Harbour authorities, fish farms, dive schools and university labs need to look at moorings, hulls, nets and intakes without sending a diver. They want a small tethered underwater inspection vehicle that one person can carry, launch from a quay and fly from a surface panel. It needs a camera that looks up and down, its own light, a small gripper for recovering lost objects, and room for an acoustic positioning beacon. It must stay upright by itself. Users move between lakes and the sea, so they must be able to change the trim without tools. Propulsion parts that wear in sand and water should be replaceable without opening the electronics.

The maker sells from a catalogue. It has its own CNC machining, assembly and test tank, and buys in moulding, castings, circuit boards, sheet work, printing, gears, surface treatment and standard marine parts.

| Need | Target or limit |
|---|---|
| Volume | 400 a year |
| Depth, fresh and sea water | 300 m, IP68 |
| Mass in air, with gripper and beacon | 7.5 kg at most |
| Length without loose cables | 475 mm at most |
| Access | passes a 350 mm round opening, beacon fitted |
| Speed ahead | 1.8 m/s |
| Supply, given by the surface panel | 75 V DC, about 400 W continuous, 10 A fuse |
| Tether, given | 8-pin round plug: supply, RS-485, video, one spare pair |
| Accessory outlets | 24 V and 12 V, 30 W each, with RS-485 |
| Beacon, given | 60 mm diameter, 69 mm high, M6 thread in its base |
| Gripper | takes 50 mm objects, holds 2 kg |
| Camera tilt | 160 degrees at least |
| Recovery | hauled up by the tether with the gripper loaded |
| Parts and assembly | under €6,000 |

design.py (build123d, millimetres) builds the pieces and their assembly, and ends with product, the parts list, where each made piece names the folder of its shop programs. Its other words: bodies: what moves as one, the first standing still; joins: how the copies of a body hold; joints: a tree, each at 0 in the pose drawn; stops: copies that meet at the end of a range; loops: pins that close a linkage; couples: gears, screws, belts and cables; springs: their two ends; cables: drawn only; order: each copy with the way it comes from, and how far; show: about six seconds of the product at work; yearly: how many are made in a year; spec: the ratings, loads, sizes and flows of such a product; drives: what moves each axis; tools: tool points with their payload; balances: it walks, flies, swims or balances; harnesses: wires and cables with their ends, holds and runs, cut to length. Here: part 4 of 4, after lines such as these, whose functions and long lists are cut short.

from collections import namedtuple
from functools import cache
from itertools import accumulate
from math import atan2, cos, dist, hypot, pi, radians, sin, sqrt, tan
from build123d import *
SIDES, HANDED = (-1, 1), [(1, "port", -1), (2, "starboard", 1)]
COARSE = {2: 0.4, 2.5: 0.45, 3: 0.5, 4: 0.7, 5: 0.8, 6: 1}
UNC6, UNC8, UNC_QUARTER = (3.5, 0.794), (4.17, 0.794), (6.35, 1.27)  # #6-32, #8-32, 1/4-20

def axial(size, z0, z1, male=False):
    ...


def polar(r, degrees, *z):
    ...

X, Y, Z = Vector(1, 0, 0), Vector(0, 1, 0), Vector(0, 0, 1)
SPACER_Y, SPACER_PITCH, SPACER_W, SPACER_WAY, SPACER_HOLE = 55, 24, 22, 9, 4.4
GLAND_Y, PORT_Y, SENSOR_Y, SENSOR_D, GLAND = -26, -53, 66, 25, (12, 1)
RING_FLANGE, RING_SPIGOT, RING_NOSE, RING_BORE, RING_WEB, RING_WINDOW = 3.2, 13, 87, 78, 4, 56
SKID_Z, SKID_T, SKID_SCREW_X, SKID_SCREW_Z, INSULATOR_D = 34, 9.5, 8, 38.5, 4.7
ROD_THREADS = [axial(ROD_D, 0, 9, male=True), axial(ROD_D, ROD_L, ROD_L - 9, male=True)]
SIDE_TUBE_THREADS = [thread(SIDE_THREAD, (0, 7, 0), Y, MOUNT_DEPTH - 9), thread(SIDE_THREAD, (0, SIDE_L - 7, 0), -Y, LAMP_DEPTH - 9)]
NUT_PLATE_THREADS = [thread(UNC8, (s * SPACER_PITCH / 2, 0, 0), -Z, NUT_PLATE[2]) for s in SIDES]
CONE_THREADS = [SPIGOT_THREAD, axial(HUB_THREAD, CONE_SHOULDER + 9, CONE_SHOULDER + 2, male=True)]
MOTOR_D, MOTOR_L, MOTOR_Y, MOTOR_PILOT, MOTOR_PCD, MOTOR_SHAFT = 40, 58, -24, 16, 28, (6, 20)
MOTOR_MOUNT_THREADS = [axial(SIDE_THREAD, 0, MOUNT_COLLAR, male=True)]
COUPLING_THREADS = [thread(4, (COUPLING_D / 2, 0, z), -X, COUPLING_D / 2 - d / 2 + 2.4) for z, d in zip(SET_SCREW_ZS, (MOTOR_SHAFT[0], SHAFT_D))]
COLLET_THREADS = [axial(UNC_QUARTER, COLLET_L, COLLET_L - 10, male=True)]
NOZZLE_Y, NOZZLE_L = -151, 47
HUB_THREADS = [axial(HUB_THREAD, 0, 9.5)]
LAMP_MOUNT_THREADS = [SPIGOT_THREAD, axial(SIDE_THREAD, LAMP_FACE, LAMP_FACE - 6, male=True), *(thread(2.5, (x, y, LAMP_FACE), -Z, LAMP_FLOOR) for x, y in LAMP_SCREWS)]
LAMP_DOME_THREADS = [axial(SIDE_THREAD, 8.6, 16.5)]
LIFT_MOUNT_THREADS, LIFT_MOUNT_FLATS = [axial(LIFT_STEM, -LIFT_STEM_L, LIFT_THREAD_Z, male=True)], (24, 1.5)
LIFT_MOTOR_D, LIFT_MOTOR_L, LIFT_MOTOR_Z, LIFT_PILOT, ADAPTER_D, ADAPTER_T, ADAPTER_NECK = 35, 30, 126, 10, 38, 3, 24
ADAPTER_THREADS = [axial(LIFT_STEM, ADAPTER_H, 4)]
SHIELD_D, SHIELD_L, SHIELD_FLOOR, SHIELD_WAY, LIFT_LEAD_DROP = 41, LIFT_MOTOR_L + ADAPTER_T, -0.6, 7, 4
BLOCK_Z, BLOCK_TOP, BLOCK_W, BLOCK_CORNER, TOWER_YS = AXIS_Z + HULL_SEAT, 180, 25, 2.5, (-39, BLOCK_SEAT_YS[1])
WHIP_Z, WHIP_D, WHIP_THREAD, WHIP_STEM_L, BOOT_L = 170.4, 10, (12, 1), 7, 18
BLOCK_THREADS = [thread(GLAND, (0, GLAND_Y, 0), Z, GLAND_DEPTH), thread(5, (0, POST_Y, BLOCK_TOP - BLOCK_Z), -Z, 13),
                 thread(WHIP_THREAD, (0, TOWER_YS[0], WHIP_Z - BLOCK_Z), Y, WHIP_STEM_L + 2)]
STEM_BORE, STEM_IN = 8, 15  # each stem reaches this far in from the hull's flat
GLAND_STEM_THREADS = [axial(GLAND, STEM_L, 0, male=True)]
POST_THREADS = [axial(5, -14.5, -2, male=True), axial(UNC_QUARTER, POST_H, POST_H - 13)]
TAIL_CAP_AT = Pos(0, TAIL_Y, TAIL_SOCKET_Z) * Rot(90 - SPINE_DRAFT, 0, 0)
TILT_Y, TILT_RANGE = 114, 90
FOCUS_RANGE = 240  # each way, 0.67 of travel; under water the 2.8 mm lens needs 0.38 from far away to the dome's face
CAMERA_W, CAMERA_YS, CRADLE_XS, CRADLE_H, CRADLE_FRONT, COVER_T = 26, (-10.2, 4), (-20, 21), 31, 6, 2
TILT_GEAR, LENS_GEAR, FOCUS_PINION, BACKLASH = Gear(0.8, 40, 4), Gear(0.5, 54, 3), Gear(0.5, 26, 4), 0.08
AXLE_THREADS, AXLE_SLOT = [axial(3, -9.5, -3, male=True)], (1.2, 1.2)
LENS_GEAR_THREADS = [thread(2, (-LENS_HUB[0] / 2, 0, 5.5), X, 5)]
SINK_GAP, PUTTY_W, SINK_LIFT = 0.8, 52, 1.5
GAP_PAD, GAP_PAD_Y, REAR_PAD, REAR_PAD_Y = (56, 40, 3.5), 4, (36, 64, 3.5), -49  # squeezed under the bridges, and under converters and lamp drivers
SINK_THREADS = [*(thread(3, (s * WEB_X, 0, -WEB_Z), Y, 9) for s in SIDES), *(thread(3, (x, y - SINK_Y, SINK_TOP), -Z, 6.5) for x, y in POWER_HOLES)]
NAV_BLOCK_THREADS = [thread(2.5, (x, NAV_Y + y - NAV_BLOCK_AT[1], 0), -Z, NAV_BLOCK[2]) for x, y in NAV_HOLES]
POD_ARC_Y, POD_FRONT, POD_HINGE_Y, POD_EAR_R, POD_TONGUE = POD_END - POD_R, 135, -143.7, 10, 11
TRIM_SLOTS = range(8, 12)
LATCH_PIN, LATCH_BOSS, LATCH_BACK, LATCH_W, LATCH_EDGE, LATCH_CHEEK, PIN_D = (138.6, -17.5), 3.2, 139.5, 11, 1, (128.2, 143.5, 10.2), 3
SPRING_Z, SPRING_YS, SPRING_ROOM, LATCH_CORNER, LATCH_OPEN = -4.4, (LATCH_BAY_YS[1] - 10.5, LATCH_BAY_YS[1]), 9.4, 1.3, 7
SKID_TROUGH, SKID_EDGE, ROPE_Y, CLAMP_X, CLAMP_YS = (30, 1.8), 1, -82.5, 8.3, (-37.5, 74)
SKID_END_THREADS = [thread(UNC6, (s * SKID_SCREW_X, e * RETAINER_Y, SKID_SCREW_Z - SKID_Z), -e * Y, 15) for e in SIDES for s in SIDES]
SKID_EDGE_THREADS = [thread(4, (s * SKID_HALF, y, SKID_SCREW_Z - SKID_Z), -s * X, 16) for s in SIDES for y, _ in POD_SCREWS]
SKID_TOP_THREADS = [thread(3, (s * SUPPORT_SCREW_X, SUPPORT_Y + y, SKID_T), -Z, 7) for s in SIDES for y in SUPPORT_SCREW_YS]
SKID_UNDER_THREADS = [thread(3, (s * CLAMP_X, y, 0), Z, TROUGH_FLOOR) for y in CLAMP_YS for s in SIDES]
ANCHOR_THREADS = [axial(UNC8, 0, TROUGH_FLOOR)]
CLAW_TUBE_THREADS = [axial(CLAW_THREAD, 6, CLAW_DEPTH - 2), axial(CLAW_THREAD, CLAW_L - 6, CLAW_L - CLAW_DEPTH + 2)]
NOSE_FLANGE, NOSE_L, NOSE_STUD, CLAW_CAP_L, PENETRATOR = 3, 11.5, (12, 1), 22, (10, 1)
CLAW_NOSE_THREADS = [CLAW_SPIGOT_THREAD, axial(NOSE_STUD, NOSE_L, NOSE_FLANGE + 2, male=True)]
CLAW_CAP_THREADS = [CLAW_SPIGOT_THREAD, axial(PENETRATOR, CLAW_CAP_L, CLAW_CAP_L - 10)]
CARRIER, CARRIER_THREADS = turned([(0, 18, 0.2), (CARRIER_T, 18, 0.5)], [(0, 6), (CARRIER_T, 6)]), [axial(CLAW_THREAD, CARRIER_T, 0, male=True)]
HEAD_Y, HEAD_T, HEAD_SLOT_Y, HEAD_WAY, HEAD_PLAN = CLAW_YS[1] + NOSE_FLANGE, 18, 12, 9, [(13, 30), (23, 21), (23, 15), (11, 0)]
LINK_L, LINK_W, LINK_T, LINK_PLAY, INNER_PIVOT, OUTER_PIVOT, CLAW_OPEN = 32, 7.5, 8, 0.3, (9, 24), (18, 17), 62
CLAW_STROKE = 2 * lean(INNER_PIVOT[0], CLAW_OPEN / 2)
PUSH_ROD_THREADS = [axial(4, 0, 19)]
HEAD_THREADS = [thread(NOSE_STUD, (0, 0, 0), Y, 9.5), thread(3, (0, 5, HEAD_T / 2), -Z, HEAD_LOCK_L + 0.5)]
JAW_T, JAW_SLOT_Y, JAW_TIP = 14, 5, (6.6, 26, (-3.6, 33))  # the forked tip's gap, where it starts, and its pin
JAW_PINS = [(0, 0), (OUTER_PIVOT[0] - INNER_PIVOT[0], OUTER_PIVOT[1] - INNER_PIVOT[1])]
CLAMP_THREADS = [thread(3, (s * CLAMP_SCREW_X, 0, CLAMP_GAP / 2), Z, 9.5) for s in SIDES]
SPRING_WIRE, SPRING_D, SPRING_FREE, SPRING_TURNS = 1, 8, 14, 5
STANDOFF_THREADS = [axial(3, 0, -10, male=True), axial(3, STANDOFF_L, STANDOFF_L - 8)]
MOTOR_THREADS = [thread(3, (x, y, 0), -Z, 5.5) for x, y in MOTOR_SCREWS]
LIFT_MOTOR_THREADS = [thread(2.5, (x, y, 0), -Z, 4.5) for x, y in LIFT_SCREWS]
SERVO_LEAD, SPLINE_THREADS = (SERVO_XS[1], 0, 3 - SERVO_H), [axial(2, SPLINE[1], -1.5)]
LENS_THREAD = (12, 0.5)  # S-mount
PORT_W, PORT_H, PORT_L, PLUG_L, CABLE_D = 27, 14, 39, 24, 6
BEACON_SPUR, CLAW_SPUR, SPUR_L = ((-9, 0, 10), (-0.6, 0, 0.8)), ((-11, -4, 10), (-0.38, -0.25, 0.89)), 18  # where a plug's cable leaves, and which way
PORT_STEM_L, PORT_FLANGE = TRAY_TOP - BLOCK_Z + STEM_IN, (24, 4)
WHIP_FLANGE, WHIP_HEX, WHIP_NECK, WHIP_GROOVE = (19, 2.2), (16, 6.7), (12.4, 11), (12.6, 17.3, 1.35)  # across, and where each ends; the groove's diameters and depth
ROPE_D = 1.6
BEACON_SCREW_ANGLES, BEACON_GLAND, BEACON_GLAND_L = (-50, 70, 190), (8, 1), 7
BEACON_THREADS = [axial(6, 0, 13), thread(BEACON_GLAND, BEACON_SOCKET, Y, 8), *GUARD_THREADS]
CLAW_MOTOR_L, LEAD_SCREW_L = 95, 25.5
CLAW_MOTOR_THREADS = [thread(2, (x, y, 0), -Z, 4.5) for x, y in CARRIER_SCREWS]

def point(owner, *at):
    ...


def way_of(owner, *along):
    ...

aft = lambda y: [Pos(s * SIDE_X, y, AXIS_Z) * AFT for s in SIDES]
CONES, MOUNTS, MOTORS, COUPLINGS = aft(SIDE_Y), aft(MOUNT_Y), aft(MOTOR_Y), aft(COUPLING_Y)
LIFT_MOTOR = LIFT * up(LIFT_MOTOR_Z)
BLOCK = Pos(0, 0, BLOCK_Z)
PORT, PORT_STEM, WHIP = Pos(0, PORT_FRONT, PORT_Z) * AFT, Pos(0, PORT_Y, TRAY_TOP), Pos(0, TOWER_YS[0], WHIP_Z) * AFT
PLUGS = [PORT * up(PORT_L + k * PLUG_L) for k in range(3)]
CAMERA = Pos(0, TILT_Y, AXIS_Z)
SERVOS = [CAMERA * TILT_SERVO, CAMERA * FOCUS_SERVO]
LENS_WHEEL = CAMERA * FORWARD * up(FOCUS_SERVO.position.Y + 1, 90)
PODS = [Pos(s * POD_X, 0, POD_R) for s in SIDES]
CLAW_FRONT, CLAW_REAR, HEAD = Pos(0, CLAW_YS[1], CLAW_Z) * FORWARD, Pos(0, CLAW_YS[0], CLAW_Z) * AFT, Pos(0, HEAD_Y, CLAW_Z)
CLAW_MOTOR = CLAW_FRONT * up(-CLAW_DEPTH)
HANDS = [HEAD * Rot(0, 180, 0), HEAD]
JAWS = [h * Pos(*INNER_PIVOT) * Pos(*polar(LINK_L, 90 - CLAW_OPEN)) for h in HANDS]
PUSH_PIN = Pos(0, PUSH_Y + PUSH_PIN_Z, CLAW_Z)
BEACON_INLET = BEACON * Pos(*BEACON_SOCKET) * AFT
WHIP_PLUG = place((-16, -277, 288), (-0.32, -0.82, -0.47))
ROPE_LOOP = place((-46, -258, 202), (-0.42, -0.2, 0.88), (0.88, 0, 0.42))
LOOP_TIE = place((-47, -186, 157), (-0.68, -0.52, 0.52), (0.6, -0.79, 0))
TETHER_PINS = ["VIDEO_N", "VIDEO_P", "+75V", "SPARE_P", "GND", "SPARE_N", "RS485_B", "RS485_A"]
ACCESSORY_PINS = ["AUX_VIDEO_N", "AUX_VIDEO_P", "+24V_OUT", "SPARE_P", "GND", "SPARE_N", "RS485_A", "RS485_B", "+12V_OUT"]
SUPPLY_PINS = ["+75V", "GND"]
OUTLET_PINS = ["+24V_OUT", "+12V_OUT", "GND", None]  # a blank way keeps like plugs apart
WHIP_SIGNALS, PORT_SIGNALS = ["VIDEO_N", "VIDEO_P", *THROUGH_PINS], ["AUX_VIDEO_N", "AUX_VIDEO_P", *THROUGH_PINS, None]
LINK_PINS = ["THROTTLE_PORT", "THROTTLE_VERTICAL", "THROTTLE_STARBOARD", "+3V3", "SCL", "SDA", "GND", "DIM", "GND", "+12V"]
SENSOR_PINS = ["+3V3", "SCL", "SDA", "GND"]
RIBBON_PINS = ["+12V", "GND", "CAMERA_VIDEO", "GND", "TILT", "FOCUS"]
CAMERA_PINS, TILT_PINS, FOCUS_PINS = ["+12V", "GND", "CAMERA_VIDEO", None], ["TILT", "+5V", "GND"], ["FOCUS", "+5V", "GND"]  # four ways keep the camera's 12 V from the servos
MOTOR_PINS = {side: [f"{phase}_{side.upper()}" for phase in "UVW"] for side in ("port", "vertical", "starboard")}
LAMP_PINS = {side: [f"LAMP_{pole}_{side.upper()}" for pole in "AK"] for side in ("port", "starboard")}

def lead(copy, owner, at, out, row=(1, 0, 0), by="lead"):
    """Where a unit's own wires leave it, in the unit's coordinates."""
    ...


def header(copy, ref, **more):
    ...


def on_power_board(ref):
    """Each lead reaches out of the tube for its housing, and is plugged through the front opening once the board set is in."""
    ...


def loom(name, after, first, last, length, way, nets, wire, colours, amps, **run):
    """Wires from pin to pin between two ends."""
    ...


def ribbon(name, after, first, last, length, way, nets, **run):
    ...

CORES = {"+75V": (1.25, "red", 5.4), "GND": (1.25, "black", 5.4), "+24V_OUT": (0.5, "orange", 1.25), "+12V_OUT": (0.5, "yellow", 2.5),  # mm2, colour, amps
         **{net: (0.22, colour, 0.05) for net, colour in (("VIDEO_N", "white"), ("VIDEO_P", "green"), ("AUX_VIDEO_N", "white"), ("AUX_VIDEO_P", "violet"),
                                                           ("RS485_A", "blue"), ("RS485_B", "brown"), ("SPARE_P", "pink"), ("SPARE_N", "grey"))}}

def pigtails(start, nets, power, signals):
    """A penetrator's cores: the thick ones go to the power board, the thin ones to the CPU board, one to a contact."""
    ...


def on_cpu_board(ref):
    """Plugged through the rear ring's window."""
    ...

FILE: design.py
def accessory(name, after, k, spur, far_end, via, rail, amps, **more):
    """A four-core cable, moulded onto the k-th plug of the stack."""
    root, out = map(Vector, spur)
    cores = [[net, str(ACCESSORY_PINS.index(net) + 1), str(n), CORES[net][1], amps if n < 3 else 0.05] for n, net in enumerate((rail, "GND", "RS485_A", "RS485_B"), 1)]
    return {"name": name, "after": after, "ends": {"plug": lead(f"{name} plug-1", PLUGS[k], root + out.normalized() * SPUR_L, out, (0, 1, 0), "mould"), "unit": far_end}, **more,
            "runs": [{"via": ["plug", *via, "unit"], "dressed": True}], "cables": [{"kind": "4x0.34 PUR cable", "d": CABLE_D, "from": "plug", "to": "unit", "cores": cores}]}


# Rails: 75 V from the tether, 5.4 A at rated load and 9.5 A with all three thrusters at their peak (fuse 10 A). The thrusters' bridges hang straight on it: 1.6 A, limited to 3.2 A (vertical 0.8 and 1.7 A).
# Converters on the power board make 34 V 1 A for the two 0.67 A lamp drivers; 24 V 1.25 A and 12 V 2.5 A for the accessory port alone; 12 V 1 A for gate drivers, camera and CPU board;
# 5 V 2 A on the camera interface (servos); 3.3 V 2 A on the CPU board (controller, navigation board, pressure sensor); 3.3 V 0.1 A on the power board (the thrusters' controllers).
# The servos and sensors hang on the CPU board, claw and beacon on its RS-485 line.
# The stop is the surface panel's switch and ground-fault breaker, which cut the tether's supply.
PHASES, SERVO_COLOURS, SENSOR_COLOURS = "red yellow blue", "orange red brown", "red green white black"
HARNESSES = [
    {"name": "Tether", "after": "Whip plug-1",
     "ends": {"plug": lead("Whip plug-1", WHIP_PLUG, (0, 0, 0), -Z, by="mould") | {"drawn": "Whip plug-1"}, "well": {"on": "Whip stem-1", "by": "strip", "at": point(WHIP, 0, 0, WHIP_FLANGE[1] + 0.8), "along": list(Y)},
              "power": on_power_board("J1"), "signals": on_cpu_board("J4")},
     "holds": {"boot": {"by": "Whip boot-1", "at": point(WHIP, 0, 0, BOOT_L - 4), "along": list(Y)}, "fork": {"at": [0, GLAND_Y, BLOCK_Z - STEM_IN - 3], "along": list(-Z)}},
     "runs": [["plug", 345, [-9, -255, 293], [-1, -240, 284], [15, -233, 261], [27, -235, 228], [35, -235, 192], [40, -218, 163], [42, -177, 152], [34, -130, 162], [10, -86, 169], "boot", 11, "well"],
              ["well", 55, [0, GLAND_Y, 162], "fork"], ["fork", 115, [-8, -22, 113], [-27, 0, 108], [-32, 26, 106], [-30, 41, 96], "power"],
              ["fork", 85, [-8, -34, 114], [-15, -55, 113], [-12, -72, 116], "signals"]],
     "cables": [{"kind": "8x0.22 neoprene cable", "d": WHIP_D, "from": "plug", "to": "well",  # three twisted pairs and two supply cores
                 "cores": [[net, str(k), str(k), "{1} {0} mm2".format(*CORES[net]), CORES[net][2]] for k, net in enumerate(TETHER_PINS, 1)]}],
     "wires": pigtails("well", TETHER_PINS, SUPPLY_PINS, WHIP_SIGNALS)},
    {"name": "Accessory port", "after": "Gland nut-2",
     "ends": {"port": lead("Port stem-1", PORT_STEM, (0, 0, -PORT_STEM_L), -Z) | {"pins": {str(k): point(PORT_STEM, *polar(3, 40 * k, -PORT_STEM_L)) for k in range(1, 10)}},
              "power": on_power_board("J2"), "signals": on_cpu_board("J5")},
     "holds": {"fork": {"at": [0, PORT_Y, BLOCK_Z - STEM_IN - 8], "along": list(-Z)}},
     "runs": [["port", 8, "fork"], ["fork", 135, [8, -46, 110], [26, -15, 108], [31, 22, 106], [28, 41, 96], "power"], ["fork", 75, [8, -54, 109], [22, -60, 110], [20, -73, 118], "signals"]],
     "wires": pigtails("port", ACCESSORY_PINS, OUTLET_PINS, PORT_SIGNALS)},
    *(harness for k, side, s in HANDED for harness in (
        loom(f"{side} motor", f"@{side} drive", lead(f"Thruster stator-{k}", MOTORS[k - 1], (6 * s, 0, -MOTOR_L), -Z, Y), on_power_board(f"J{k + 2}"), 150,
             [(94 * s, 50, 99), (97 * s, 68, 103), (86 * s, 74, 102), (80 * s, 60, 96), (66 * s, SPACER_Y, 94), (44 * s, SPACER_Y, 94), (27 * s, 52, 101)], MOTOR_PINS[side], "AWG20 PTFE", PHASES, 1.6, cover="sleeve"),
        # The lamp's plug hangs loose through the mount while that is screwed in, and goes onto the LED board afterwards
        loom(f"{side} lamp", f"@{side} drive", header(f"LED board-{k}", "J1"), on_power_board(f"J{k + 5}"), 190,
             [(88 * s, 93, 84), (100 * s, 88, 92), (90 * s, 86, 107), (73 * s, 84, 98), (77 * s, 78, 81), (88 * s, 66, 82), (81 * s, 56, 89), (66 * s, SPACER_Y, 91), (44 * s, SPACER_Y, 91), (33 * s, 54, 87)],
             [f"LED_{pole}>{net}" for pole, net in zip("AK", LAMP_PINS[side])], "AWG24 PTFE", "red black", 0.67, cover="sleeve"))),
    loom("Vertical motor", "@vertical drive", lead("Vertical stator-1", LIFT_MOTOR, (-LIFT_MOTOR_D / 2, 0, -LIFT_LEAD_DROP), -X, Y), on_power_board("J5"), 95,
         [(-29, 36, 119), (-24, 52, 118), (-14, 62, 112), (-7, 57, 97)], MOTOR_PINS["vertical"], "AWG22 PTFE", PHASES, 0.8, cover="sleeve"),
    loom("Pressure sensor", "Gland nut-3", lead("Pressure sensor-1", BLOCK, (0, SENSOR_Y, -STEM_IN), -Z), on_power_board("J8"), 58, [(0, 60, 104)], SENSOR_PINS, "AWG26 PTFE", SENSOR_COLOURS, 0.01),
    loom("Navigation", "Sink screw-1", header("Navigation board-1", "J1"), header("CPU board-1", "J3"), 75, [(13, -110, 100), (11, -100, 115), (9, -86, 115)], SENSOR_PINS, "AWG26", SENSOR_COLOURS, 0.01),
    ribbon("Board link", "CPU board screw-1", header("Power board-1", "J9", exit=list(-X)), header("CPU board-1", "J1", exit=list(-X)), 45, [(-40, -55, 93)], LINK_PINS),
    # Plugged with the camera held clear of the tube's mouth; the slack then folds under the vertical motor
    ribbon("Camera ribbon", "CPU board screw-1", header("CPU board-1", "J2"), header("Camera interface-1", "J1"), 150,
           [(8, -4, 95), (17, 4, 88), (4, 11, 87), (-14, 11, 87), (-19, 19, 87), (-10, 25, 87), (10, 24, 87), (14, 31, 87), (4, 37, 87), (5, 44, 88)], RIBBON_PINS),
    loom("Tilt servo", "Interface screw-1", lead("Servo-1", SERVOS[0], SERVO_LEAD, X, Y), header("Camera interface-1", "J2", keyed="label"), 60, [(10, 80, 68), (27, 77, 80)], TILT_PINS, "AWG30 silicone", SERVO_COLOURS, 0.25),
    loom("Camera", "Tilt axle-1", lead("Camera-1", CAMERA, (CAMERA_W / 2, 0, 0), X, Z), header("Camera interface-1", "J3", keyed="label"), 70, [(26, 113, 93), (34, 96, 94), (28, 78, 95)], CAMERA_PINS, "AWG30 silicone", "red black yellow", 0.13),
    loom("Focus servo", "Tilt axle-1", lead("Focus servo-1", SERVOS[1], SERVO_LEAD, X, Y), header("Camera interface-1", "J4", keyed="label"), 78, [(28, 106, 111), (36, 88, 108), (31, 71, 105)], FOCUS_PINS, "AWG30 silicone", SERVO_COLOURS, 0.25),
    accessory("Beacon", "Float screw-1", 0, BEACON_SPUR, lead("Beacon gland-1", BEACON_INLET, (0, 0, BEACON_GLAND_L), Z, by="mould"),
              [262, [-32, -124, 157], [-38, -150, 158], [-37, -180, 160], [-33, -200, 168], [-24, -209, 180], [-10, -204, 198], [-2, -187, 214], [2, -160, 220]], "+24V_OUT", 0.25),
    accessory("Claw", "Loop tie-1", 1, CLAW_SPUR, lead("Claw motor-1", CLAW_MOTOR, (0, 0, -CLAW_MOTOR_L), -Z, by="solder") | {"after": "Carrier screw-1", "fitted_in_place": True},
              [71, [-23, -149, 141], [-31, -172, 145], "loop out", 182, [-56, -214, 174], [-72, -230, 190], [-94, -220, 203], [-99, -196, 198], [-82, -184, 178], "loop back",
               98, [-40, -168, 146], [-46, -140, 134], [-53, -114, 128], "rod", 204, [-52, -83, 121], [-54, -73, 112], [-55.5, -69, 98], [-55, -73, 84], [-50, -86, 65], [-47, -104, 47], [-43, -116, 38], [-35, -124, 30], [-24, -126, 23], [-12, -122, 19], [-3, -111, 17], "gland", 73],
              "+12V_OUT", 1, holds={"gland": {"by": "Cable gland-1", "at": point(CLAW_REAR, 0, 0, CLAW_CAP_L + 10), "along": list(Y)},
                                    **{name: {"by": "Loop tie-1", "at": point(LOOP_TIE, s * CABLE_D / 2, 0, 0), "along": way_of(LOOP_TIE, 0, 0, s)} for name, s in (("loop out", 1), ("loop back", -1))},
                                    "rod": {"tie": "Hull rod-1", "at": [-51, -97, 124.3], "along": list(Y)}}),  # keeps the cable out of the port propeller's reach
]

# ---------------------------------------------------------------- Product
ALUMINIUM, STAINLESS, BRASS, ACETAL, NYLON = "aluminium 6061-T6", "stainless steel 316", "brass C360", "acetal (POM)", "PA6-GF30"
FILLED_PP = "PP-GF30"  # weighs little in water, and doesn't swell in it
HULL_GREY, BLACK, STEEL = "#6f7271 anodised aluminium", "black plastic", "stainless steel"
MADE = {  # material, finish, threads
    "Main tube": (ALUMINIUM, HULL_GREY), "Side tube": (ALUMINIUM, HULL_GREY, SIDE_TUBE_THREADS), "Hull spacer": (ALUMINIUM, HULL_GREY), "Nut plate": (STAINLESS, STEEL, NUT_PLATE_THREADS),
    "Hull ring": (ALUMINIUM, HULL_GREY), "Dome": ("acrylic", "clear"), "Retaining ring": (ALUMINIUM, HULL_GREY), "Hull rod": (STAINLESS, STEEL, ROD_THREADS),
    "Motor mount": (ALUMINIUM, "aluminium", MOTOR_MOUNT_THREADS), "Coupling": ("aluminium 7075-T6", "aluminium", COUPLING_THREADS), "Shaft": (STAINLESS, STEEL), "Cone": (ALUMINIUM, HULL_GREY, CONE_THREADS),
    "Cartridge spool": (BRASS, "brass"), "Cartridge sleeve": ("acrylic", "clear"), "Collet": (STAINLESS, STEEL, COLLET_THREADS), "Cone ring": (STAINLESS, STEEL),
    "Port propeller": (NYLON, BLACK), "Starboard propeller": (NYLON, BLACK), "Vertical propeller": (NYLON, BLACK), "Nozzle spider": ("aluminium A356", "#1c1c1e anodised aluminium", HUB_THREADS), "Nozzle": (FILLED_PP, BLACK),
    "Lamp mount": (ALUMINIUM, HULL_GREY, LAMP_MOUNT_THREADS), "Reflector": (ALUMINIUM, "aluminium"), "Lamp dome": ("acrylic", "clear", LAMP_DOME_THREADS),
    "Vertical spacer": (ALUMINIUM, HULL_GREY), "Vertical mount": (ALUMINIUM, HULL_GREY, LIFT_MOUNT_THREADS), "Motor adapter": (ALUMINIUM, "aluminium", ADAPTER_THREADS), "Motor shield": (ALUMINIUM, "aluminium"),
    "Termination block": ("PVC", BLACK, BLOCK_THREADS), "Port tray": ("PVC", BLACK), "Gland stem": (BRASS, "brass", GLAND_STEM_THREADS), "Gland saddle": (ALUMINIUM, "aluminium"), "Splitter": ("PC", "clear"), "Float post": (STAINLESS, STEEL, POST_THREADS),
    "Heat sink": ("aluminium 6063-T6", "aluminium", SINK_THREADS), "Compass bracket": (ALUMINIUM, "aluminium", NAV_BLOCK_THREADS),
    **{name: ("FR4", "green plastic") for name in ("Power board", "CPU board", "Navigation board", "Camera interface")}, "LED board": ("FR4", "white plastic"),
    "Camera base": ("resin", BLACK), "Camera cradle": ("resin", BLACK), "Cradle cover": (ACETAL, BLACK), "Tilt axle": (BRASS, "brass", AXLE_THREADS),
    "Tilt gear": (ACETAL, BLACK), "Servo gear": ("PA6", "white plastic"), "Lens gear": (ACETAL, BLACK, LENS_GEAR_THREADS), "Focus pinion": ("PA6", "white plastic"),
    "Skid plate": (ACETAL, BLACK, SKID_END_THREADS + SKID_EDGE_THREADS + SKID_TOP_THREADS + SKID_UNDER_THREADS), "Thruster support": (ACETAL, BLACK), "Rope anchor": (STAINLESS, STEEL, ANCHOR_THREADS),
    "Pod body": (FILLED_PP, BLACK), "Pod lid": (FILLED_PP, BLACK), "Pod latch": (ACETAL, BLACK), "Weight": (STAINLESS, STEEL),
    "Clamp base": (ACETAL, BLACK, CLAMP_THREADS), "Clamp cap": (ACETAL, BLACK), "Claw tube": (ALUMINIUM, HULL_GREY, CLAW_TUBE_THREADS), "Claw nose": (ALUMINIUM, HULL_GREY, CLAW_NOSE_THREADS),
    "Claw cap": (ALUMINIUM, HULL_GREY, CLAW_CAP_THREADS), "Motor carrier": (BRASS, "brass", CARRIER_THREADS), "Push rod": ("phosphor bronze", "bronze", PUSH_ROD_THREADS),
    "Claw head": (ALUMINIUM, HULL_GREY, HEAD_THREADS), "Drive link": (ALUMINIUM, HULL_GREY), "Outer link": (ALUMINIUM, HULL_GREY), "Jaw": (ALUMINIUM, HULL_GREY), "Jaw pad": ("rubber NBR", "black rubber"),
    "Float": ("foam", "#f2cf0c plastic"),
    "Top cap": (ACETAL, BLACK), "Tail cap": (ACETAL, BLACK), "Backing washer": (BRASS, "brass"),
}
STANDARD = {
    "Jam nut": "ISO4035 M4", "Rod nut": "DIN1587 M4", "Gland nut": "ISO4035 M12x1", "Camera nut": "ISO4032 M3", "Set screw": "ISO4026 M4x5",
    "Motor screw": "ISO4762 M3x10", "Camera screw": "ISO4762 M3x10", "Base screw": "ISO7045 M3x10", "Clamp screw": "ISO7045 M3x16", "Sink screw": "ISO4762 M3x25",
    "Lamp screw": "ISO4762 M2.5x10", "Adapter screw": "ISO4762 M2.5x6", "Carrier screw": "ISO4762 M2x8", "Pod screw": "ISO10642 M4x30",
    "Power board screw": "ISO7045 M3x10", "Support screw": "ISO7045 M3x10", "CPU board screw": "ISO7045 M3x6", "Guard screw": "ISO7045 M3x6", "Compass screw": "ISO7045 M2.5x8",
    "Cover screw": "TAPPING 2x6", "Servo screw": "TAPPING 2x6", "Interface screw": "TAPPING 2x6", "Gear screw": "ISO7045 M2x5", "Beacon screw": "ISO7045 M6x25",
    "Push pin": "ISO2338 3x8", "Lens set screw": "ISO4026 M2x4",
}
O_RINGS = {"Spacer": "122 28.24x2.62", "Hull": "153 88.57x2.62", "Dome": "152 82.22x2.62", "Mount": "030 41x1.78", "Spigot": "135 48.9x2.62", "Cartridge": "014 12.42x1.78",
           "Lamp": "224 44.04x3.53", "Vertical": "017 17.17x1.78", "Gland": "114 15.54x2.62", "Whip": "014 12.42x1.78", "Claw": "016 15.6x1.78", "Push rod": "010 6.07x1.78"}
THRUSTER = "brushless motor 40 x 58, 75 V 120 W, 0.3 N m at 3000 rpm, ball bearings for 150 N of thrust"
LIFT_THRUSTER = "brushless outrunner motor 35 x 30, 75 V 60 W, 0.12 N m at 3600 rpm, long shaft"
SERVO = "sub-micro servo 5 V, 0.08 N m, 180 degrees"
WINCH_SERVO = "sub-micro winch servo 5 V, 0.08 N m, 3 turns"
BOARD_CAMERA = "colour camera 26 x 26, 12 V 1.5 W, with M12 lens of 2.8 mm"
POSITIONER = "acoustic positioning beacon 24 V 6 W, RS-485, with transducer guard"
BULKHEAD = "wet-mate bulkhead socket, 9 pins, low profile, M12 x 1, with leads"
WHIP_GLAND = "moulded penetrator M12 x 1 for 10 mm cable, with hexagon and face groove"
GEAR_MOTOR = "gear motor 16 mm, 12 V 12 W, 0.15 N m at 450 rpm, with current-limiting RS-485 controller and M4 lead screw on a thrust bearing for 370 N"


def bought(name, material, finish, grams=None, threads=None):
    return {"bought": name, "material": material, "finish": finish, **({"grams": grams} if grams else {}), **({"threads": threads} if threads else {})}


def inch_screw(name, size, length):
    return bought(name, STAINLESS, STEEL, threads=[axial(size, 0, -length, male=True)])


UNITS = {
    "Hull screw": inch_screw("socket cap screw #8-32 x 3/4", UNC8, 19.05), "Skid screw": inch_screw("pan head screw #6-32 x 3/4", UNC6, 19.05),
    "Rope screw": inch_screw("pan head screw #8-32 x 3/8", UNC8, 9.5), "Float screw": inch_screw("pan head screw 1/4-20 x 1/2", UNC_QUARTER, 12.7),
    "Propeller nut": bought("self-locking cap nut 1/4-20", STAINLESS, STEEL, threads=[axial(UNC_QUARTER, 0, 1.2 * UNC_QUARTER[0])]),
    "Bearing inner ring": {"bought": "BEARING 624"}, "Bearing outer ring": {"bought": "BEARING 624"}, "Cradle insert": {"bought": "INSERT M3x4"},
    "Pod pin": bought("grooved pin ISO 8741 3 x 16", STAINLESS, STEEL), "Hinge pin": bought("grooved pin 3 x 16 with a flat head", STAINLESS, STEEL),  # drawn plain
    "Ring pin": bought("nylon dowel 3 x 5", "PA6", BLACK), "Tilt bush": bought("plain bronze bush 6 x 8 x 8", "phosphor bronze", "bronze"),
    "Link bush": bought("plain plastic bush 3 x 4.5 x 8", ACETAL, BLACK), "Head set screw": bought("ISO4026 M3x3", ALUMINIUM, HULL_GREY),
    **{name: bought(f"countersunk semi-tubular rivet {PIN_D} x {length + 2}", "aluminium 5052-H32", "aluminium") | {"set": True} for name, length in (("Head pin", HEAD_T), ("Jaw pin", JAW_T))},
    "Loop tie": bought("cable tie 4.8", "PA6", BLACK),
    "Cartridge oil": bought("food-grade silicone oil, 0.8 ml", "silicone", "clear", 0.7), "Potting": bought("epoxy potting resin, 3 ml", "resin", BLACK),
    "Pod spacer": bought("spacer #8, 5/16 x 11/32", STAINLESS, STEEL),
    "Latch spring": bought(f"compression spring {SPRING_WIRE} x {SPRING_D}, free length {SPRING_FREE}", STAINLESS, STEEL),
    **{name: bought(f"ribbed nylon cable bush for a {d} mm hole", "PA6", BLACK) for name, d in (("Wire bush", SPACER_WAY), ("Shield bush", SHIELD_WAY))},
    "Whip boot": bought(WHIP_GLAND, "rubber CR", "black rubber"), "Whip stem": bought(WHIP_GLAND, BRASS, "brass", threads=[axial(WHIP_THREAD, 0, -WHIP_STEM_L, male=True)]),
    "Accessory port": bought(BULKHEAD, "rubber CR", "black rubber", 22), "Port stem": bought(BULKHEAD, BRASS, "brass", threads=[axial(GLAND, 0, -PORT_STEM_L, male=True)]),
    "Rod washer": bought("nylon shoulder washer M4", "PA6", "white plastic"), "Rope washer": bought("thick washer #8", STAINLESS, STEEL),
    "Float washer": bought("wide washer 1/4", STAINLESS, STEEL), "Beacon washer": bought("thick washer 6.4 x 24 x 3", STAINLESS, STEEL),
    "Cartridge washer": bought("nylon washer #6", "PA6", "white plastic"), "Insulator": bought("nylon shoulder washer #6", "PA6", BLACK),
    "Board spacer": bought("nylon spacer 3.2 x 6 x 3", "PA6", "white plastic"), "Standoff": bought("hexagon standoff M3 x 25, male-female", ALUMINIUM, "aluminium", threads=STANDOFF_THREADS),
    "Lip seal": bought("U-cup shaft seal 4 x 8 x 3, 40 bar", "rubber NBR", "black rubber"),
    **{name: bought("thermal gap pad {} x {} x {}, 3 W/mK".format(*size), "silicone", "grey rubber") for name, size in (("Thermal pad", GAP_PAD), ("Rear thermal pad", REAR_PAD))},
    "Sink putty": bought("thermal gap filler putty, 3.5 W/mK, 4.5 ml", "silicone", "grey rubber", 14),
    "Thruster stator": bought(THRUSTER, "steel", "blackened steel", 270, MOTOR_THREADS), "Thruster rotor": bought(THRUSTER, "steel", STEEL, 100),
    "Vertical stator": bought(LIFT_THRUSTER, "steel", "blackened steel", 65, LIFT_MOTOR_THREADS), "Vertical rotor": bought(LIFT_THRUSTER, "steel", STEEL, 50),
    "Servo": bought(SERVO, "ABS", "blue plastic", 5), "Servo output": bought(SERVO, BRASS, "brass", 0.5, SPLINE_THREADS),
    "Focus servo": bought(WINCH_SERVO, "ABS", "blue plastic", 5), "Focus servo output": bought(WINCH_SERVO, BRASS, "brass", 0.5, SPLINE_THREADS),
    "Camera": bought(BOARD_CAMERA, "ABS", BLACK, 14, [axial(LENS_THREAD, 9, 0)]), "Lens": bought(BOARD_CAMERA, "glass", BLACK, 5, [axial(LENS_THREAD, 10.5, 2, male=True)]),
    "Pressure sensor": bought("pressure and temperature sensor 40 bar, 3.3 V, I2C", "titanium", STEEL, 14, [axial(GLAND, 0, -STEM_IN, male=True)]),
    "Desiccant": bought("self-adhesive silica gel pack 3 g", "fabric", "white plastic", 3),
    "Dummy plug": bought("wet-mate dummy plug, 9 pins", "rubber CR", "black rubber"),
    "Beacon plug": bought("wet-mate stacking plug, 9 pins, side lead", "rubber CR", "black rubber", 18), "Claw plug": bought("wet-mate stacking plug, 9 pins, corner lead", "rubber CR", "black rubber", 18),
    "Whip plug": bought("wet-mate round plug, 8 pins, 300 V 10 A, with locking sleeve", "rubber CR", "black rubber", 35),
    "Rope eye": bought("swaged eye of wire rope 1.6", STAINLESS, STEEL), "Rope loop": bought("swaged loop of coated wire rope 1.6", STAINLESS, BLACK),
    "Beacon": bought(POSITIONER, ACETAL, BLACK, 255, BEACON_THREADS), "Beacon gland": bought(POSITIONER, STAINLESS, STEEL, 5, [axial(BEACON_GLAND, 0, -6, male=True)]),
    "Claw motor": bought(GEAR_MOTOR, "steel", STEEL, 75, CLAW_MOTOR_THREADS), "Lead screw": bought(GEAR_MOTOR, STAINLESS, STEEL, 4, [axial(4, 5, LEAD_SCREW_L, male=True)]),
    "Cable gland": bought("subsea cable gland M10 x 1 for 6 mm cable, with O-ring", ALUMINIUM, "black paint", 8, [axial(PENETRATOR, 0, -8, male=True)]),
}


def each(name, *numbers):
    return [f"{name}-{n}" for n in numbers]


def share(name, k, count):
    """The k-th set of so many copies."""
    return each(name, *range((k - 1) * count + 1, k * count + 1))


def ballast(k):
    return share("Weight", k, len(TRIM_SLOTS))


def put(copies, way=None, travel=30, **more):
    return {"put": [copies] if isinstance(copies, str) else copies, **({"from": list(way), "travel": travel} if way else {}), **more}


def group(name, *steps):
    return {"group": name, "steps": list(steps)}


def hinge(name, on, moves, at, axis, **more):
    return {"name": name, "type": "hinge", "on": on, "moves": moves, "at": list(at), "axis": list(axis), **more}


THRUSTERS = [(1, "port"), (2, "starboard"), (3, "vertical")]
POD_OPEN, CLAW_SHUT = 76, -round(CLAW_STROKE, 1)
BODIES = {
    "hull": ["Main tube-1"],
    **{f"{side} rotor": [f"{name}-{k}" for name in ("Collet", "Cone ring", "Propeller nut", "Cartridge washer")] + [f"{side.title()} propeller-1"]
       + ([f"{name}-{k}" for name in ("Thruster rotor", "Coupling", "Shaft", "Bearing inner ring")] + share("Set screw", k, 2) if k < 3 else ["Vertical rotor-1"]) for k, side in THRUSTERS},
    "camera": ["Camera cradle-1", "Cradle insert-1", "Cradle cover-1", "Camera-1", "Focus servo-1", "Tilt gear-1", "Tilt axle-1", *each("Cover screw", 1, 2), *each("Servo screw", 3, 4)],
    "tilt wheel": ["Servo output-1", "Servo gear-1", "Gear screw-1"], "focus wheel": ["Focus servo output-1", "Focus pinion-1", "Gear screw-2"], "lens": ["Lens-1", "Lens gear-1", "Lens set screw-1"],
    "lead screw": ["Lead screw-1"], "push rod": ["Push rod-1", "Push pin-1"],
    **{body: copies for k, side, _ in HANDED for body, copies in (
        (f"{side} drive link", [f"Drive link-{k}", *share("Link bush", k, 2)]), (f"{side} outer link", [f"Outer link-{k}", *share("Link bush", k + 2, 2)]), (f"{side} jaw", [f"Jaw-{k}", *share("Jaw pin", k, 3), *share("Jaw pad", k, 2)]),
        (f"{side} lid", [f"Pod lid-{k}", f"Latch spring-{k}", f"Hinge pin-{k}", f"Pod pin-{k}", *ballast(k)]), (f"{side} latch", [f"Pod latch-{k}"]))},
}
SHAFTS = list(enumerate(("Shaft-1", "Shaft-2", "Vertical rotor-1"), 1))
LINKS = list(enumerate((*each("Drive link", 1, 2), *each("Outer link", 1, 2)), 1))
# Threads in metal go together with threadlocker, but for the rod nuts, cones, lamps and float screw; it isn't listed as a join
JOINS = [
    *([f"Collet-{k}", shaft, "clamp"] for k, shaft in SHAFTS),  # shut by its nut and cone, with no screw across the slit
    *([f"Cartridge washer-{k}", shaft, "press"] for k, shaft in SHAFTS),
    *([seal, f"Cartridge spool-{k}", "press"] for k, _ in THRUSTERS for seal in share("Lip seal", k, 2)),
    *([f"Cartridge sleeve-{k}", f"Cartridge spool-{k}", "glue"] for k, _ in THRUSTERS),
    *(join for k, *_ in HANDED for join in ([f"Bearing outer ring-{k}", f"Cone-{k}", "press"], [f"Nozzle-{k}", f"Nozzle spider-{k}", "overmould"], [f"Ring pin-{k}", f"Hull ring-{k}", "press"], [f"Pod pin-{k + 2}", f"Pod body-{k}", "press"],
                                            *([copy, f"Pod lid-{k}", "press"] for copy in (f"Hinge pin-{k}", f"Pod pin-{k}", *ballast(k))), *([pin, f"Jaw-{k}", "stake"] for pin in share("Jaw pin", k, 3)), *([pad, f"Jaw-{k}", "glue"] for pad in share("Jaw pad", k, 2)))),
    *([pin, "Claw head-1", "stake"] for pin in share("Head pin", 1, 4)), *([bush, link, "press"] for k, link in LINKS for bush in share("Link bush", k, 2)), ["Push pin-1", "Push rod-1", "press"],
    *([f"Clamp cap-{k}", "Claw tube-1", "clamp"] for k in (1, 2)), ["Rope anchor-1", "Skid plate-1", "press"], ["Tilt bush-1", "Camera base-1", "glue"], ["Potting-1", "Termination block-1", "glue"],
    *([f"Wire bush-{k}", seat, "press"] for k, seat in enumerate(("Main tube-1", "Nut plate-1", "Main tube-1", "Nut plate-2"), 1)), ["Shield bush-1", "Motor shield-1", "press"],
    ["Motor shield-1", "Motor adapter-1", "press"], ["Cradle insert-1", "Camera cradle-1", "glue"], ["Top cap-1", "Float-1", "press"], ["Tail cap-1", "Float-1", "press"],
    ["Servo gear-1", "Servo output-1", "press"], ["Focus pinion-1", "Focus servo output-1", "press"],  # the splines bite into the nylon and the screws keep the gears on; drawn plain
    ["Beacon plug-1", "Accessory port-1", "press"], ["Claw plug-1", "Beacon plug-1", "press"], ["Dummy plug-1", "Claw plug-1", "press"],  # mated and parted by hand
    *([pad, "Heat sink-1", "glue"] for pad in ("Thermal pad-1", "Rear thermal pad-1", "Sink putty-1")),  # they stick by their own tack
    ["Desiccant-1", "Main tube-1", "glue"],  # self-adhesive, and peeled off when it is spent
]

JOINTS = [
    *(hinge(f"{side} propeller", "hull", f"{side} rotor", point(p, 0, 0, 0), axis) for (_, side), p, axis in zip(THRUSTERS, (*MOTORS, LIFT_MOTOR), (Y, Y, Z))),
    hinge("tilt", "hull", "camera", CAMERA.position, X, range=[-TILT_RANGE, TILT_RANGE]),
    hinge("tilt servo", "hull", "tilt wheel", SERVOS[0].position, X),
    {**hinge("focus", "camera", "lens", CAMERA.position, Y, range=[-FOCUS_RANGE, FOCUS_RANGE], pitch=LENS_THREAD[1]), "type": "screw"},
    hinge("focus servo", "camera", "focus wheel", SERVOS[1].position, Y),
    {**hinge("claw", "hull", "push rod", PUSH_PIN.position, Y, range=[CLAW_SHUT, 0]), "type": "slide"},
    hinge("claw screw", "hull", "lead screw", CLAW_MOTOR.position, Y),
    *(joint for (k, side, _), hand, jaw_at, pod in zip(HANDED, HANDS, JAWS, PODS) for joint in (
        hinge(f"{side} drive link", "hull", f"{side} drive link", point(hand, *INNER_PIVOT), Z), hinge(f"{side} outer link", "hull", f"{side} outer link", point(hand, *OUTER_PIVOT), Z),
        hinge(f"{side} jaw", f"{side} drive link", f"{side} jaw", jaw_at.position, Z),
        hinge(f"{side} pod", "hull", f"{side} lid", point(pod, 0, POD_HINGE_Y, 0), -X, range=[0, POD_OPEN], after={f"{side} latch": LATCH_OPEN}, lifted=True, holds_by=[f"Pod latch-{k}", f"Pod pin-{k + 2}"]),
        hinge(f"{side} latch", f"{side} lid", f"{side} latch", point(pod, 0, *LATCH_PIN), -X, range=[0, LATCH_OPEN]))),
]
LOOPS = [loop for (_, side, _), hand, jaw_at in zip(HANDED, HANDS, JAWS) for loop in (
    {"between": [f"{side} drive link", "push rod"], "type": "slot", "at": list(PUSH_PIN.position), "axis": list(Z), "along": way_of(hand, *polar(1, 180 - CLAW_OPEN / 2))},
    {"between": [f"{side} outer link", f"{side} jaw"], "at": point(jaw_at, *JAW_PINS[1]), "axis": list(Z)})]


def side_hull_steps(k, side, s):
    return [
        group(f"{side} spacer", put(f"Hull spacer-{k}"), put(f"Spacer O-ring-{2 * k - 1}", -s * X), put(f"Spacer O-ring-{2 * k}", s * X)), put(f"@{side} spacer", s * X),
        put(f"Side tube-{k}", s * X), put(f"Nut plate-{k}", Y, 60), put(share("Hull screw", k, 2), path=[[-25 * s, 0, 0], [0, 70, 0]]),
        *(put(bush, path=[[20 * s * out, 0, 0], [0, 70, 0]]) for bush, out in zip(share("Wire bush", k, 2), SIDES))]


def thruster_steps(k, side):
    return [
        group(f"{side} drive", put([f"Thruster stator-{k}", f"Thruster rotor-{k}"]), put(f"Motor mount-{k}", -Y, 85), put(share("Motor screw", k, 4), -Y), put(f"Mount O-ring-{k}", -Y),
              put(f"Coupling-{k}", -Y), put(f"Shaft-{k}", -Y, 40), put(share("Set screw", k, 2), X)),
        put(f"@{side} drive", -Y, 40),
        group(f"{side} cone", put(f"Cone-{k}"), put(f"Spigot O-ring-{k}", Y), put([f"Bearing inner ring-{k}", f"Bearing outer ring-{k}"], -Y)), put(f"@{side} cone", -Y, 200), put(f"Backing washer-{k}", -Y, 50),
        group(f"{side} lamp", put(f"Lamp mount-{k}"), put(f"Spigot O-ring-{k + 2}", -Y), put(f"Lamp O-ring-{k}", Y)),
        put(f"@{side} lamp", Y), put(f"LED board-{k}", Y), put(f"Reflector-{k}", Y), put(share("Lamp screw", k, 2), Y), put(f"Lamp dome-{k}", Y, 40)]


def shaft_end_steps(k, side):
    out = Z if k == 3 else -Y
    steps = [group(f"{side} cartridge", put(f"Cartridge spool-{k}"), put(f"Cartridge sleeve-{k}", out), put(f"Cartridge O-ring-{k}", -out),
                   put(f"Lip seal-{2 * k - 1}", -out), put(f"Lip seal-{2 * k}", out), put(f"Cartridge oil-{k}", in_place="poured")),
             put(f"@{side} cartridge", out, 50), put(f"Cartridge washer-{k}", out)]
    if k == 3:
        steps += [put("Splitter-1", Z, 90), put("Float post-1", Z)]
    else:
        steps += [group(f"{side} nozzle", put(f"Nozzle spider-{k}"), put(f"Nozzle-{k}", out)), put(f"@{side} nozzle", out, 100)]
    return steps + [put(copy, out, 60) for copy in (f"Collet-{k}", f"Cone ring-{k}", f"{side.title()} propeller-1", f"Propeller nut-{k}")]


def gland_steps(k, way_out):
    return [put(f"{name}-{k}", path=[[0, 0, -22], [0, way_out, 0]]) for name in ("Gland saddle", "Gland nut")]


def pod_steps(k, side, s):
    return [put(f"Pod body-{k}", s * X), put(share("Pod spacer", k, 2), -Z), put(share("Pod screw", k, 2), s * X, 40),
            group(f"{side} ballast", put(f"Pod lid-{k}"), group(f"{side} catch", put(f"Pod latch-{k}"), put(f"Latch spring-{k}", X)), put(f"@{side} catch", Z), put(f"Pod pin-{k}", s * X), put(ballast(k), Z)),
            put(f"@{side} ballast", -Z, 40), put(f"Hinge pin-{k}", s * X), put(f"Pod pin-{k + 2}", s * X), put(f"Thruster support-{k}", Z), put(share("Support screw", k, 2), Z)]


ORDER = [
    put("Main tube-1"), *(step for hand in HANDED for step in side_hull_steps(*hand)),
    group("vertical drive", put(["Vertical stator-1", "Vertical rotor-1"]), put("Motor adapter-1", Z, 60), put(share("Adapter screw", 1, 4), Z), put("Motor shield-1", -Z, 40), put("Shield bush-1", -X)),
    put("@vertical drive", path=[[0, 0, -42.4], [0, 100, 0]]), put("Vertical spacer-1", Z, 50), put("Vertical O-ring-1", Z, 50), put("Vertical mount-1", Z, 60),
    group("tray", put("Port tray-1"), put("Gland O-ring-2", -Z)), put("@tray", Z), put("Gland O-ring-4", Z), put(["Accessory port-1", "Port stem-1"], Z),
    group("termination", put("Termination block-1"), put("Gland stem-1", -Z), put("Whip O-ring-1", -Y), put(["Whip stem-1", "Whip boot-1"], -Y), put("Whip plug-1", -Y),
          put("Potting-1", in_place="poured"), put("Gland O-ring-1", -Z)),
    put("@termination", Z), *gland_steps(1, -90), *gland_steps(2, -70),
    put("Gland O-ring-3", Z), put("Pressure sensor-1", Z), *gland_steps(3, 50),
    *(step for k, side, _ in HANDED for step in thruster_steps(k, side)),
    group("board set", put("Heat sink-1"), put("Thermal pad-1", Z), put("Rear thermal pad-1", Z), put(share("Board spacer", 1, 6), Z), put("Power board-1", Z), put(share("Standoff", 1, 4), Z),
          put(each("Power board screw", 1, 2), Z), put("CPU board-1", Z), put(share("CPU board screw", 1, 4), Z), put("Hull ring-1", -Y), put("Hull O-ring-1", -Y), put("Dome O-ring-1", -Y), put("Ring pin-1", Z),
          group("compass", put("Compass bracket-1"), put("Navigation board-1", Z), put(each("Compass screw", 1, 2), Z)), put("@compass", -Y, 40), put(each("Sink screw", 1, 2), -Y, 40), put("Sink putty-1", -Z)),
    put("@board set", path=[[0, -RING_SPIGOT - 1, 0], [0, 0, SINK_LIFT], [0, -156, 0]]), put("Desiccant-1", path=[[0, 0, 3], [0, 60, 0]]),
    group("camera", put("Camera base-1"), put("Tilt bush-1", -X), put(["Servo-1", "Servo output-1"], Y, 50), put(each("Servo screw", 1, 2), -X), put("Servo gear-1", path=[[-3.2, 0, 0], [0, -40, 0]]), put("Gear screw-1", -X),
          put("Camera interface-1", X), put(each("Interface screw", 1, 2), X),
          group("cradle", put("Camera cradle-1"), put("Cradle insert-1", -X), put(["Camera-1", "Lens-1"], -Y, 40), put("Cradle cover-1", -Y), put(each("Cover screw", 1, 2), -Y), put(["Focus servo-1", "Focus servo output-1"], Z),
                put(each("Servo screw", 3, 4), Y), put("Lens gear-1", Y), put("Lens set screw-1", way_of(LENS_WHEEL, -1, 0, 0), 6), put("Focus pinion-1", Y), put("Gear screw-2", Y), put("Tilt gear-1", -X)),
          put("@cradle", Y, 40), put("Tilt axle-1", -X), put("Hull ring-2", -Y, 60), put(share("Camera screw", 1, 4), Y), put(share("Camera nut", 1, 4), -Y, 40), put("Hull O-ring-2", -Y, 50), put("Dome O-ring-2", Y), put("Ring pin-2", Z)),
    put("@camera", Y, 60), put("Dome-1", -Y), put("Dome-2", Y, 40), put("Retaining ring-1", -Y, 70), put("Retaining ring-2", Y, 70),
    put(each("Hull rod", 1, 2), Y, 250), put(each("Rod washer", 1, 2), Y), put(each("Rod nut", 1, 2), Y), put(each("Rod washer", 3, 4), -Y), put(each("Jam nut", 1, 2), -Y), put(each("Rod nut", 3, 4), -Y),
    *(step for k, side in THRUSTERS for step in shaft_end_steps(k, side)),
    group("skid", put("Skid plate-1"), put("Rope anchor-1", Z), *(step for hand in HANDED for step in pod_steps(*hand))),
    put("@skid", -Z, 50), put(each("Insulator", 3, 4), Y), put(each("Skid screw", 3, 4), Y), put(each("Insulator", 1, 2), -Y), put(each("Skid screw", 1, 2), -Y),
    put("Rope eye-1", -Z), put("Rope washer-1", -Z), put("Rope screw-1", -Z), put("Rope loop-1", -Y), put(each("Clamp base", 1, 2), -Z, 40), put(share("Base screw", 1, 4), -Z, 45),
    group("claw", put("Claw tube-1"),
          group("claw drive", put(["Claw motor-1", "Lead screw-1"]), put("Motor carrier-1", Y), put(each("Carrier screw", 1, 2), Y)), put("@claw drive", Y, 120),
          group("claw nose", put("Claw nose-1"), put("Claw O-ring-1", -Y), put("Push rod O-ring-1", -Y), put("Push rod-1", -Y, 50), put("Push pin-1", Z)),
          put("@claw nose", Y), put("Claw head-1", Y, 40), put("Head set screw-1", Z),
          *(group(f"link {k}", put(link), put(share("Link bush", k, 2), Z)) for k, link in LINKS),
          *(put(f"@link {k}", way_of(hand, *polar(1, -CLAW_OPEN / 2)), 12) for k, hand in enumerate(HANDS, 1)), put("@link 3", -X), put("@link 4", X), put(share("Head pin", 1, 4), -Z),
          put(each("Jaw", 1, 2), Y), put(share("Jaw pin", 1, 6), -Z), put(share("Jaw pad", 1, 2), X), put(share("Jaw pad", 2, 2), -X),
          group("claw cap", put("Claw cap-1"), put("Claw O-ring-2", Y), put("Cable gland-1", -Y)), put("@claw cap", -Y)),
    put("@claw", -Z, 40), put(each("Clamp cap", 1, 2), -Z), put(share("Clamp screw", 1, 4), -Z),
    put("Beacon plug-1", -Y), put("Claw plug-1", -Y), put("Loop tie-1", in_place="tied"), put("Dummy plug-1", -Y),
    group("float", put("Float-1"), put("Top cap-1", Z), put("Tail cap-1", way_of(TAIL_CAP_AT, 0, 0, 1)), put(["Beacon-1", "Beacon gland-1"], Z), *(put(f"Guard screw-{k}", polar(1, a, 0)) for k, a in enumerate(BEACON_SCREW_ANGLES, 1)),
          put("Beacon washer-1", -Z, 70), put("Beacon screw-1", -Z, 100)),
    put("@float", Z, 110), put("Float washer-1", Z), put("Float screw-1", Z, 40),
]

product = {
    "name": "Pro 4 inspection ROV",
    "yearly": 400,
    "pieces": {
        **{name: {"folder": name.lower().replace(" ", "_"), **dict(zip(("material", "finish", "threads"), facts))} for name, facts in MADE.items()},
        **{name: {"bought": size, "material": STAINLESS, "finish": STEEL} for name, size in STANDARD.items()},
        **{f"{name} O-ring": bought(f"O-ring AS568-{size} NBR", "rubber NBR", "black rubber") for name, size in O_RINGS.items()},
        **UNITS},
    "bodies": BODIES,
    "joins": JOINS,
    "joints": JOINTS,
    "loops": LOOPS,
    "springs": [{"copy": f"Latch spring-{k}", "from": [f"{side} lid", point(pod, 0, SPRING_YS[1], SPRING_Z)], "to": [f"{side} latch", point(pod, 0, SPRING_YS[0], SPRING_Z)]}
                for (k, side, _), pod in zip(HANDED, PODS)],
    "stops": [{"joint": f"{side} latch", "at": angle, "between": [f"Pod latch-{k}", f"Pod lid-{k}"]} for k, side, _ in HANDED for angle in (0, LATCH_OPEN)]
             + [{"joint": "claw", "at": 0, "between": ["Push rod-1", "Claw nose-1"]}, {"joint": "claw", "at": CLAW_SHUT, "between": each("Jaw pad", 1, 4)}],
    "couples": [{"follows": "tilt servo", "drive": "tilt", "ratio": -1, "between": ["Servo gear-1", "Tilt gear-1"]},
                {"follows": "focus servo", "drive": "focus", "ratio": -LENS_GEAR.teeth / FOCUS_PINION.teeth, "between": ["Focus pinion-1", "Lens gear-1"]},
                {"follows": "claw screw", "drive": "claw", "ratio": -360 / COARSE[4], "between": ["Lead screw-1", "Push rod-1"]}],
    "drives": [*({"joint": f"{side} propeller", "by": [f"Thruster stator-{k}", f"Thruster rotor-{k}"], "rated": 0.3, "peak": 0.6, "speed": 18000} for k, side, _ in HANDED),
               {"joint": "vertical propeller", "by": ["Vertical stator-1", "Vertical rotor-1"], "rated": 0.12, "peak": 0.25, "speed": 21600},
               {"joint": "tilt", "by": ["Servo-1", "Servo output-1"], "rated": 0.03, "peak": 0.075, "speed": 300},
               {"joint": "focus", "by": ["Focus servo-1", "Focus servo output-1"], "rated": 0.06, "peak": 0.15, "speed": 145},
               {"joint": "claw", "by": ["Claw motor-1", "Lead screw-1"], "rated": 200, "peak": 350, "speed": 5}],
    "tools": [{"on": "Claw head-1", "at": point(HEAD, 0, 70, 0), "payload_kg": 2}],
    "balances": True,  # it swims
    "harnesses": HARNESSES,
    "cables": [{"d": ROPE_D, "finish": BLACK, "through": [["hull", [0, ROPE_Y - 17, SKID_Z - 2], list(-Y)], ["hull", [2, -124, 38], [0, -0.6, 0.8]], ["hull", [4, -155, 95], list(Z)],
                                                           ["hull", [-10, -160, 130], [-0.4, -0.6, 0.7]], ["hull", point(ROPE_LOOP, 0, 0, 0), way_of(ROPE_LOOP, 0, 0, 1)]]}],  # the strain relief
    "order": ORDER,
    "show": [{"light": True, "seconds": 0.5},
             {"move": {"vertical propeller": 1080, "tilt": -70}, "seconds": 1.2},
             {"move": {"port propeller": -1440, "starboard propeller": 1440, "tilt": 30, "focus": -120}, "seconds": 1.8, "steady": True},
             {"move": {"claw": -10.5, "tilt": -45, "focus": 20}, "seconds": 1.5},
             {"move": {"port propeller": -360, "starboard propeller": 360, "vertical propeller": 0, "focus": 160}, "seconds": 1.5}],
    "spec": {"grams": 6800,
             "volts": 75, "watts": 400, "ip": 68,
             "flows": [{"of": "water", "in": point(p, 0, 30, 1), "out": point(p, 0, 30, NOZZLE_L - 1)} for p in aft(NOZZLE_Y)]},
}
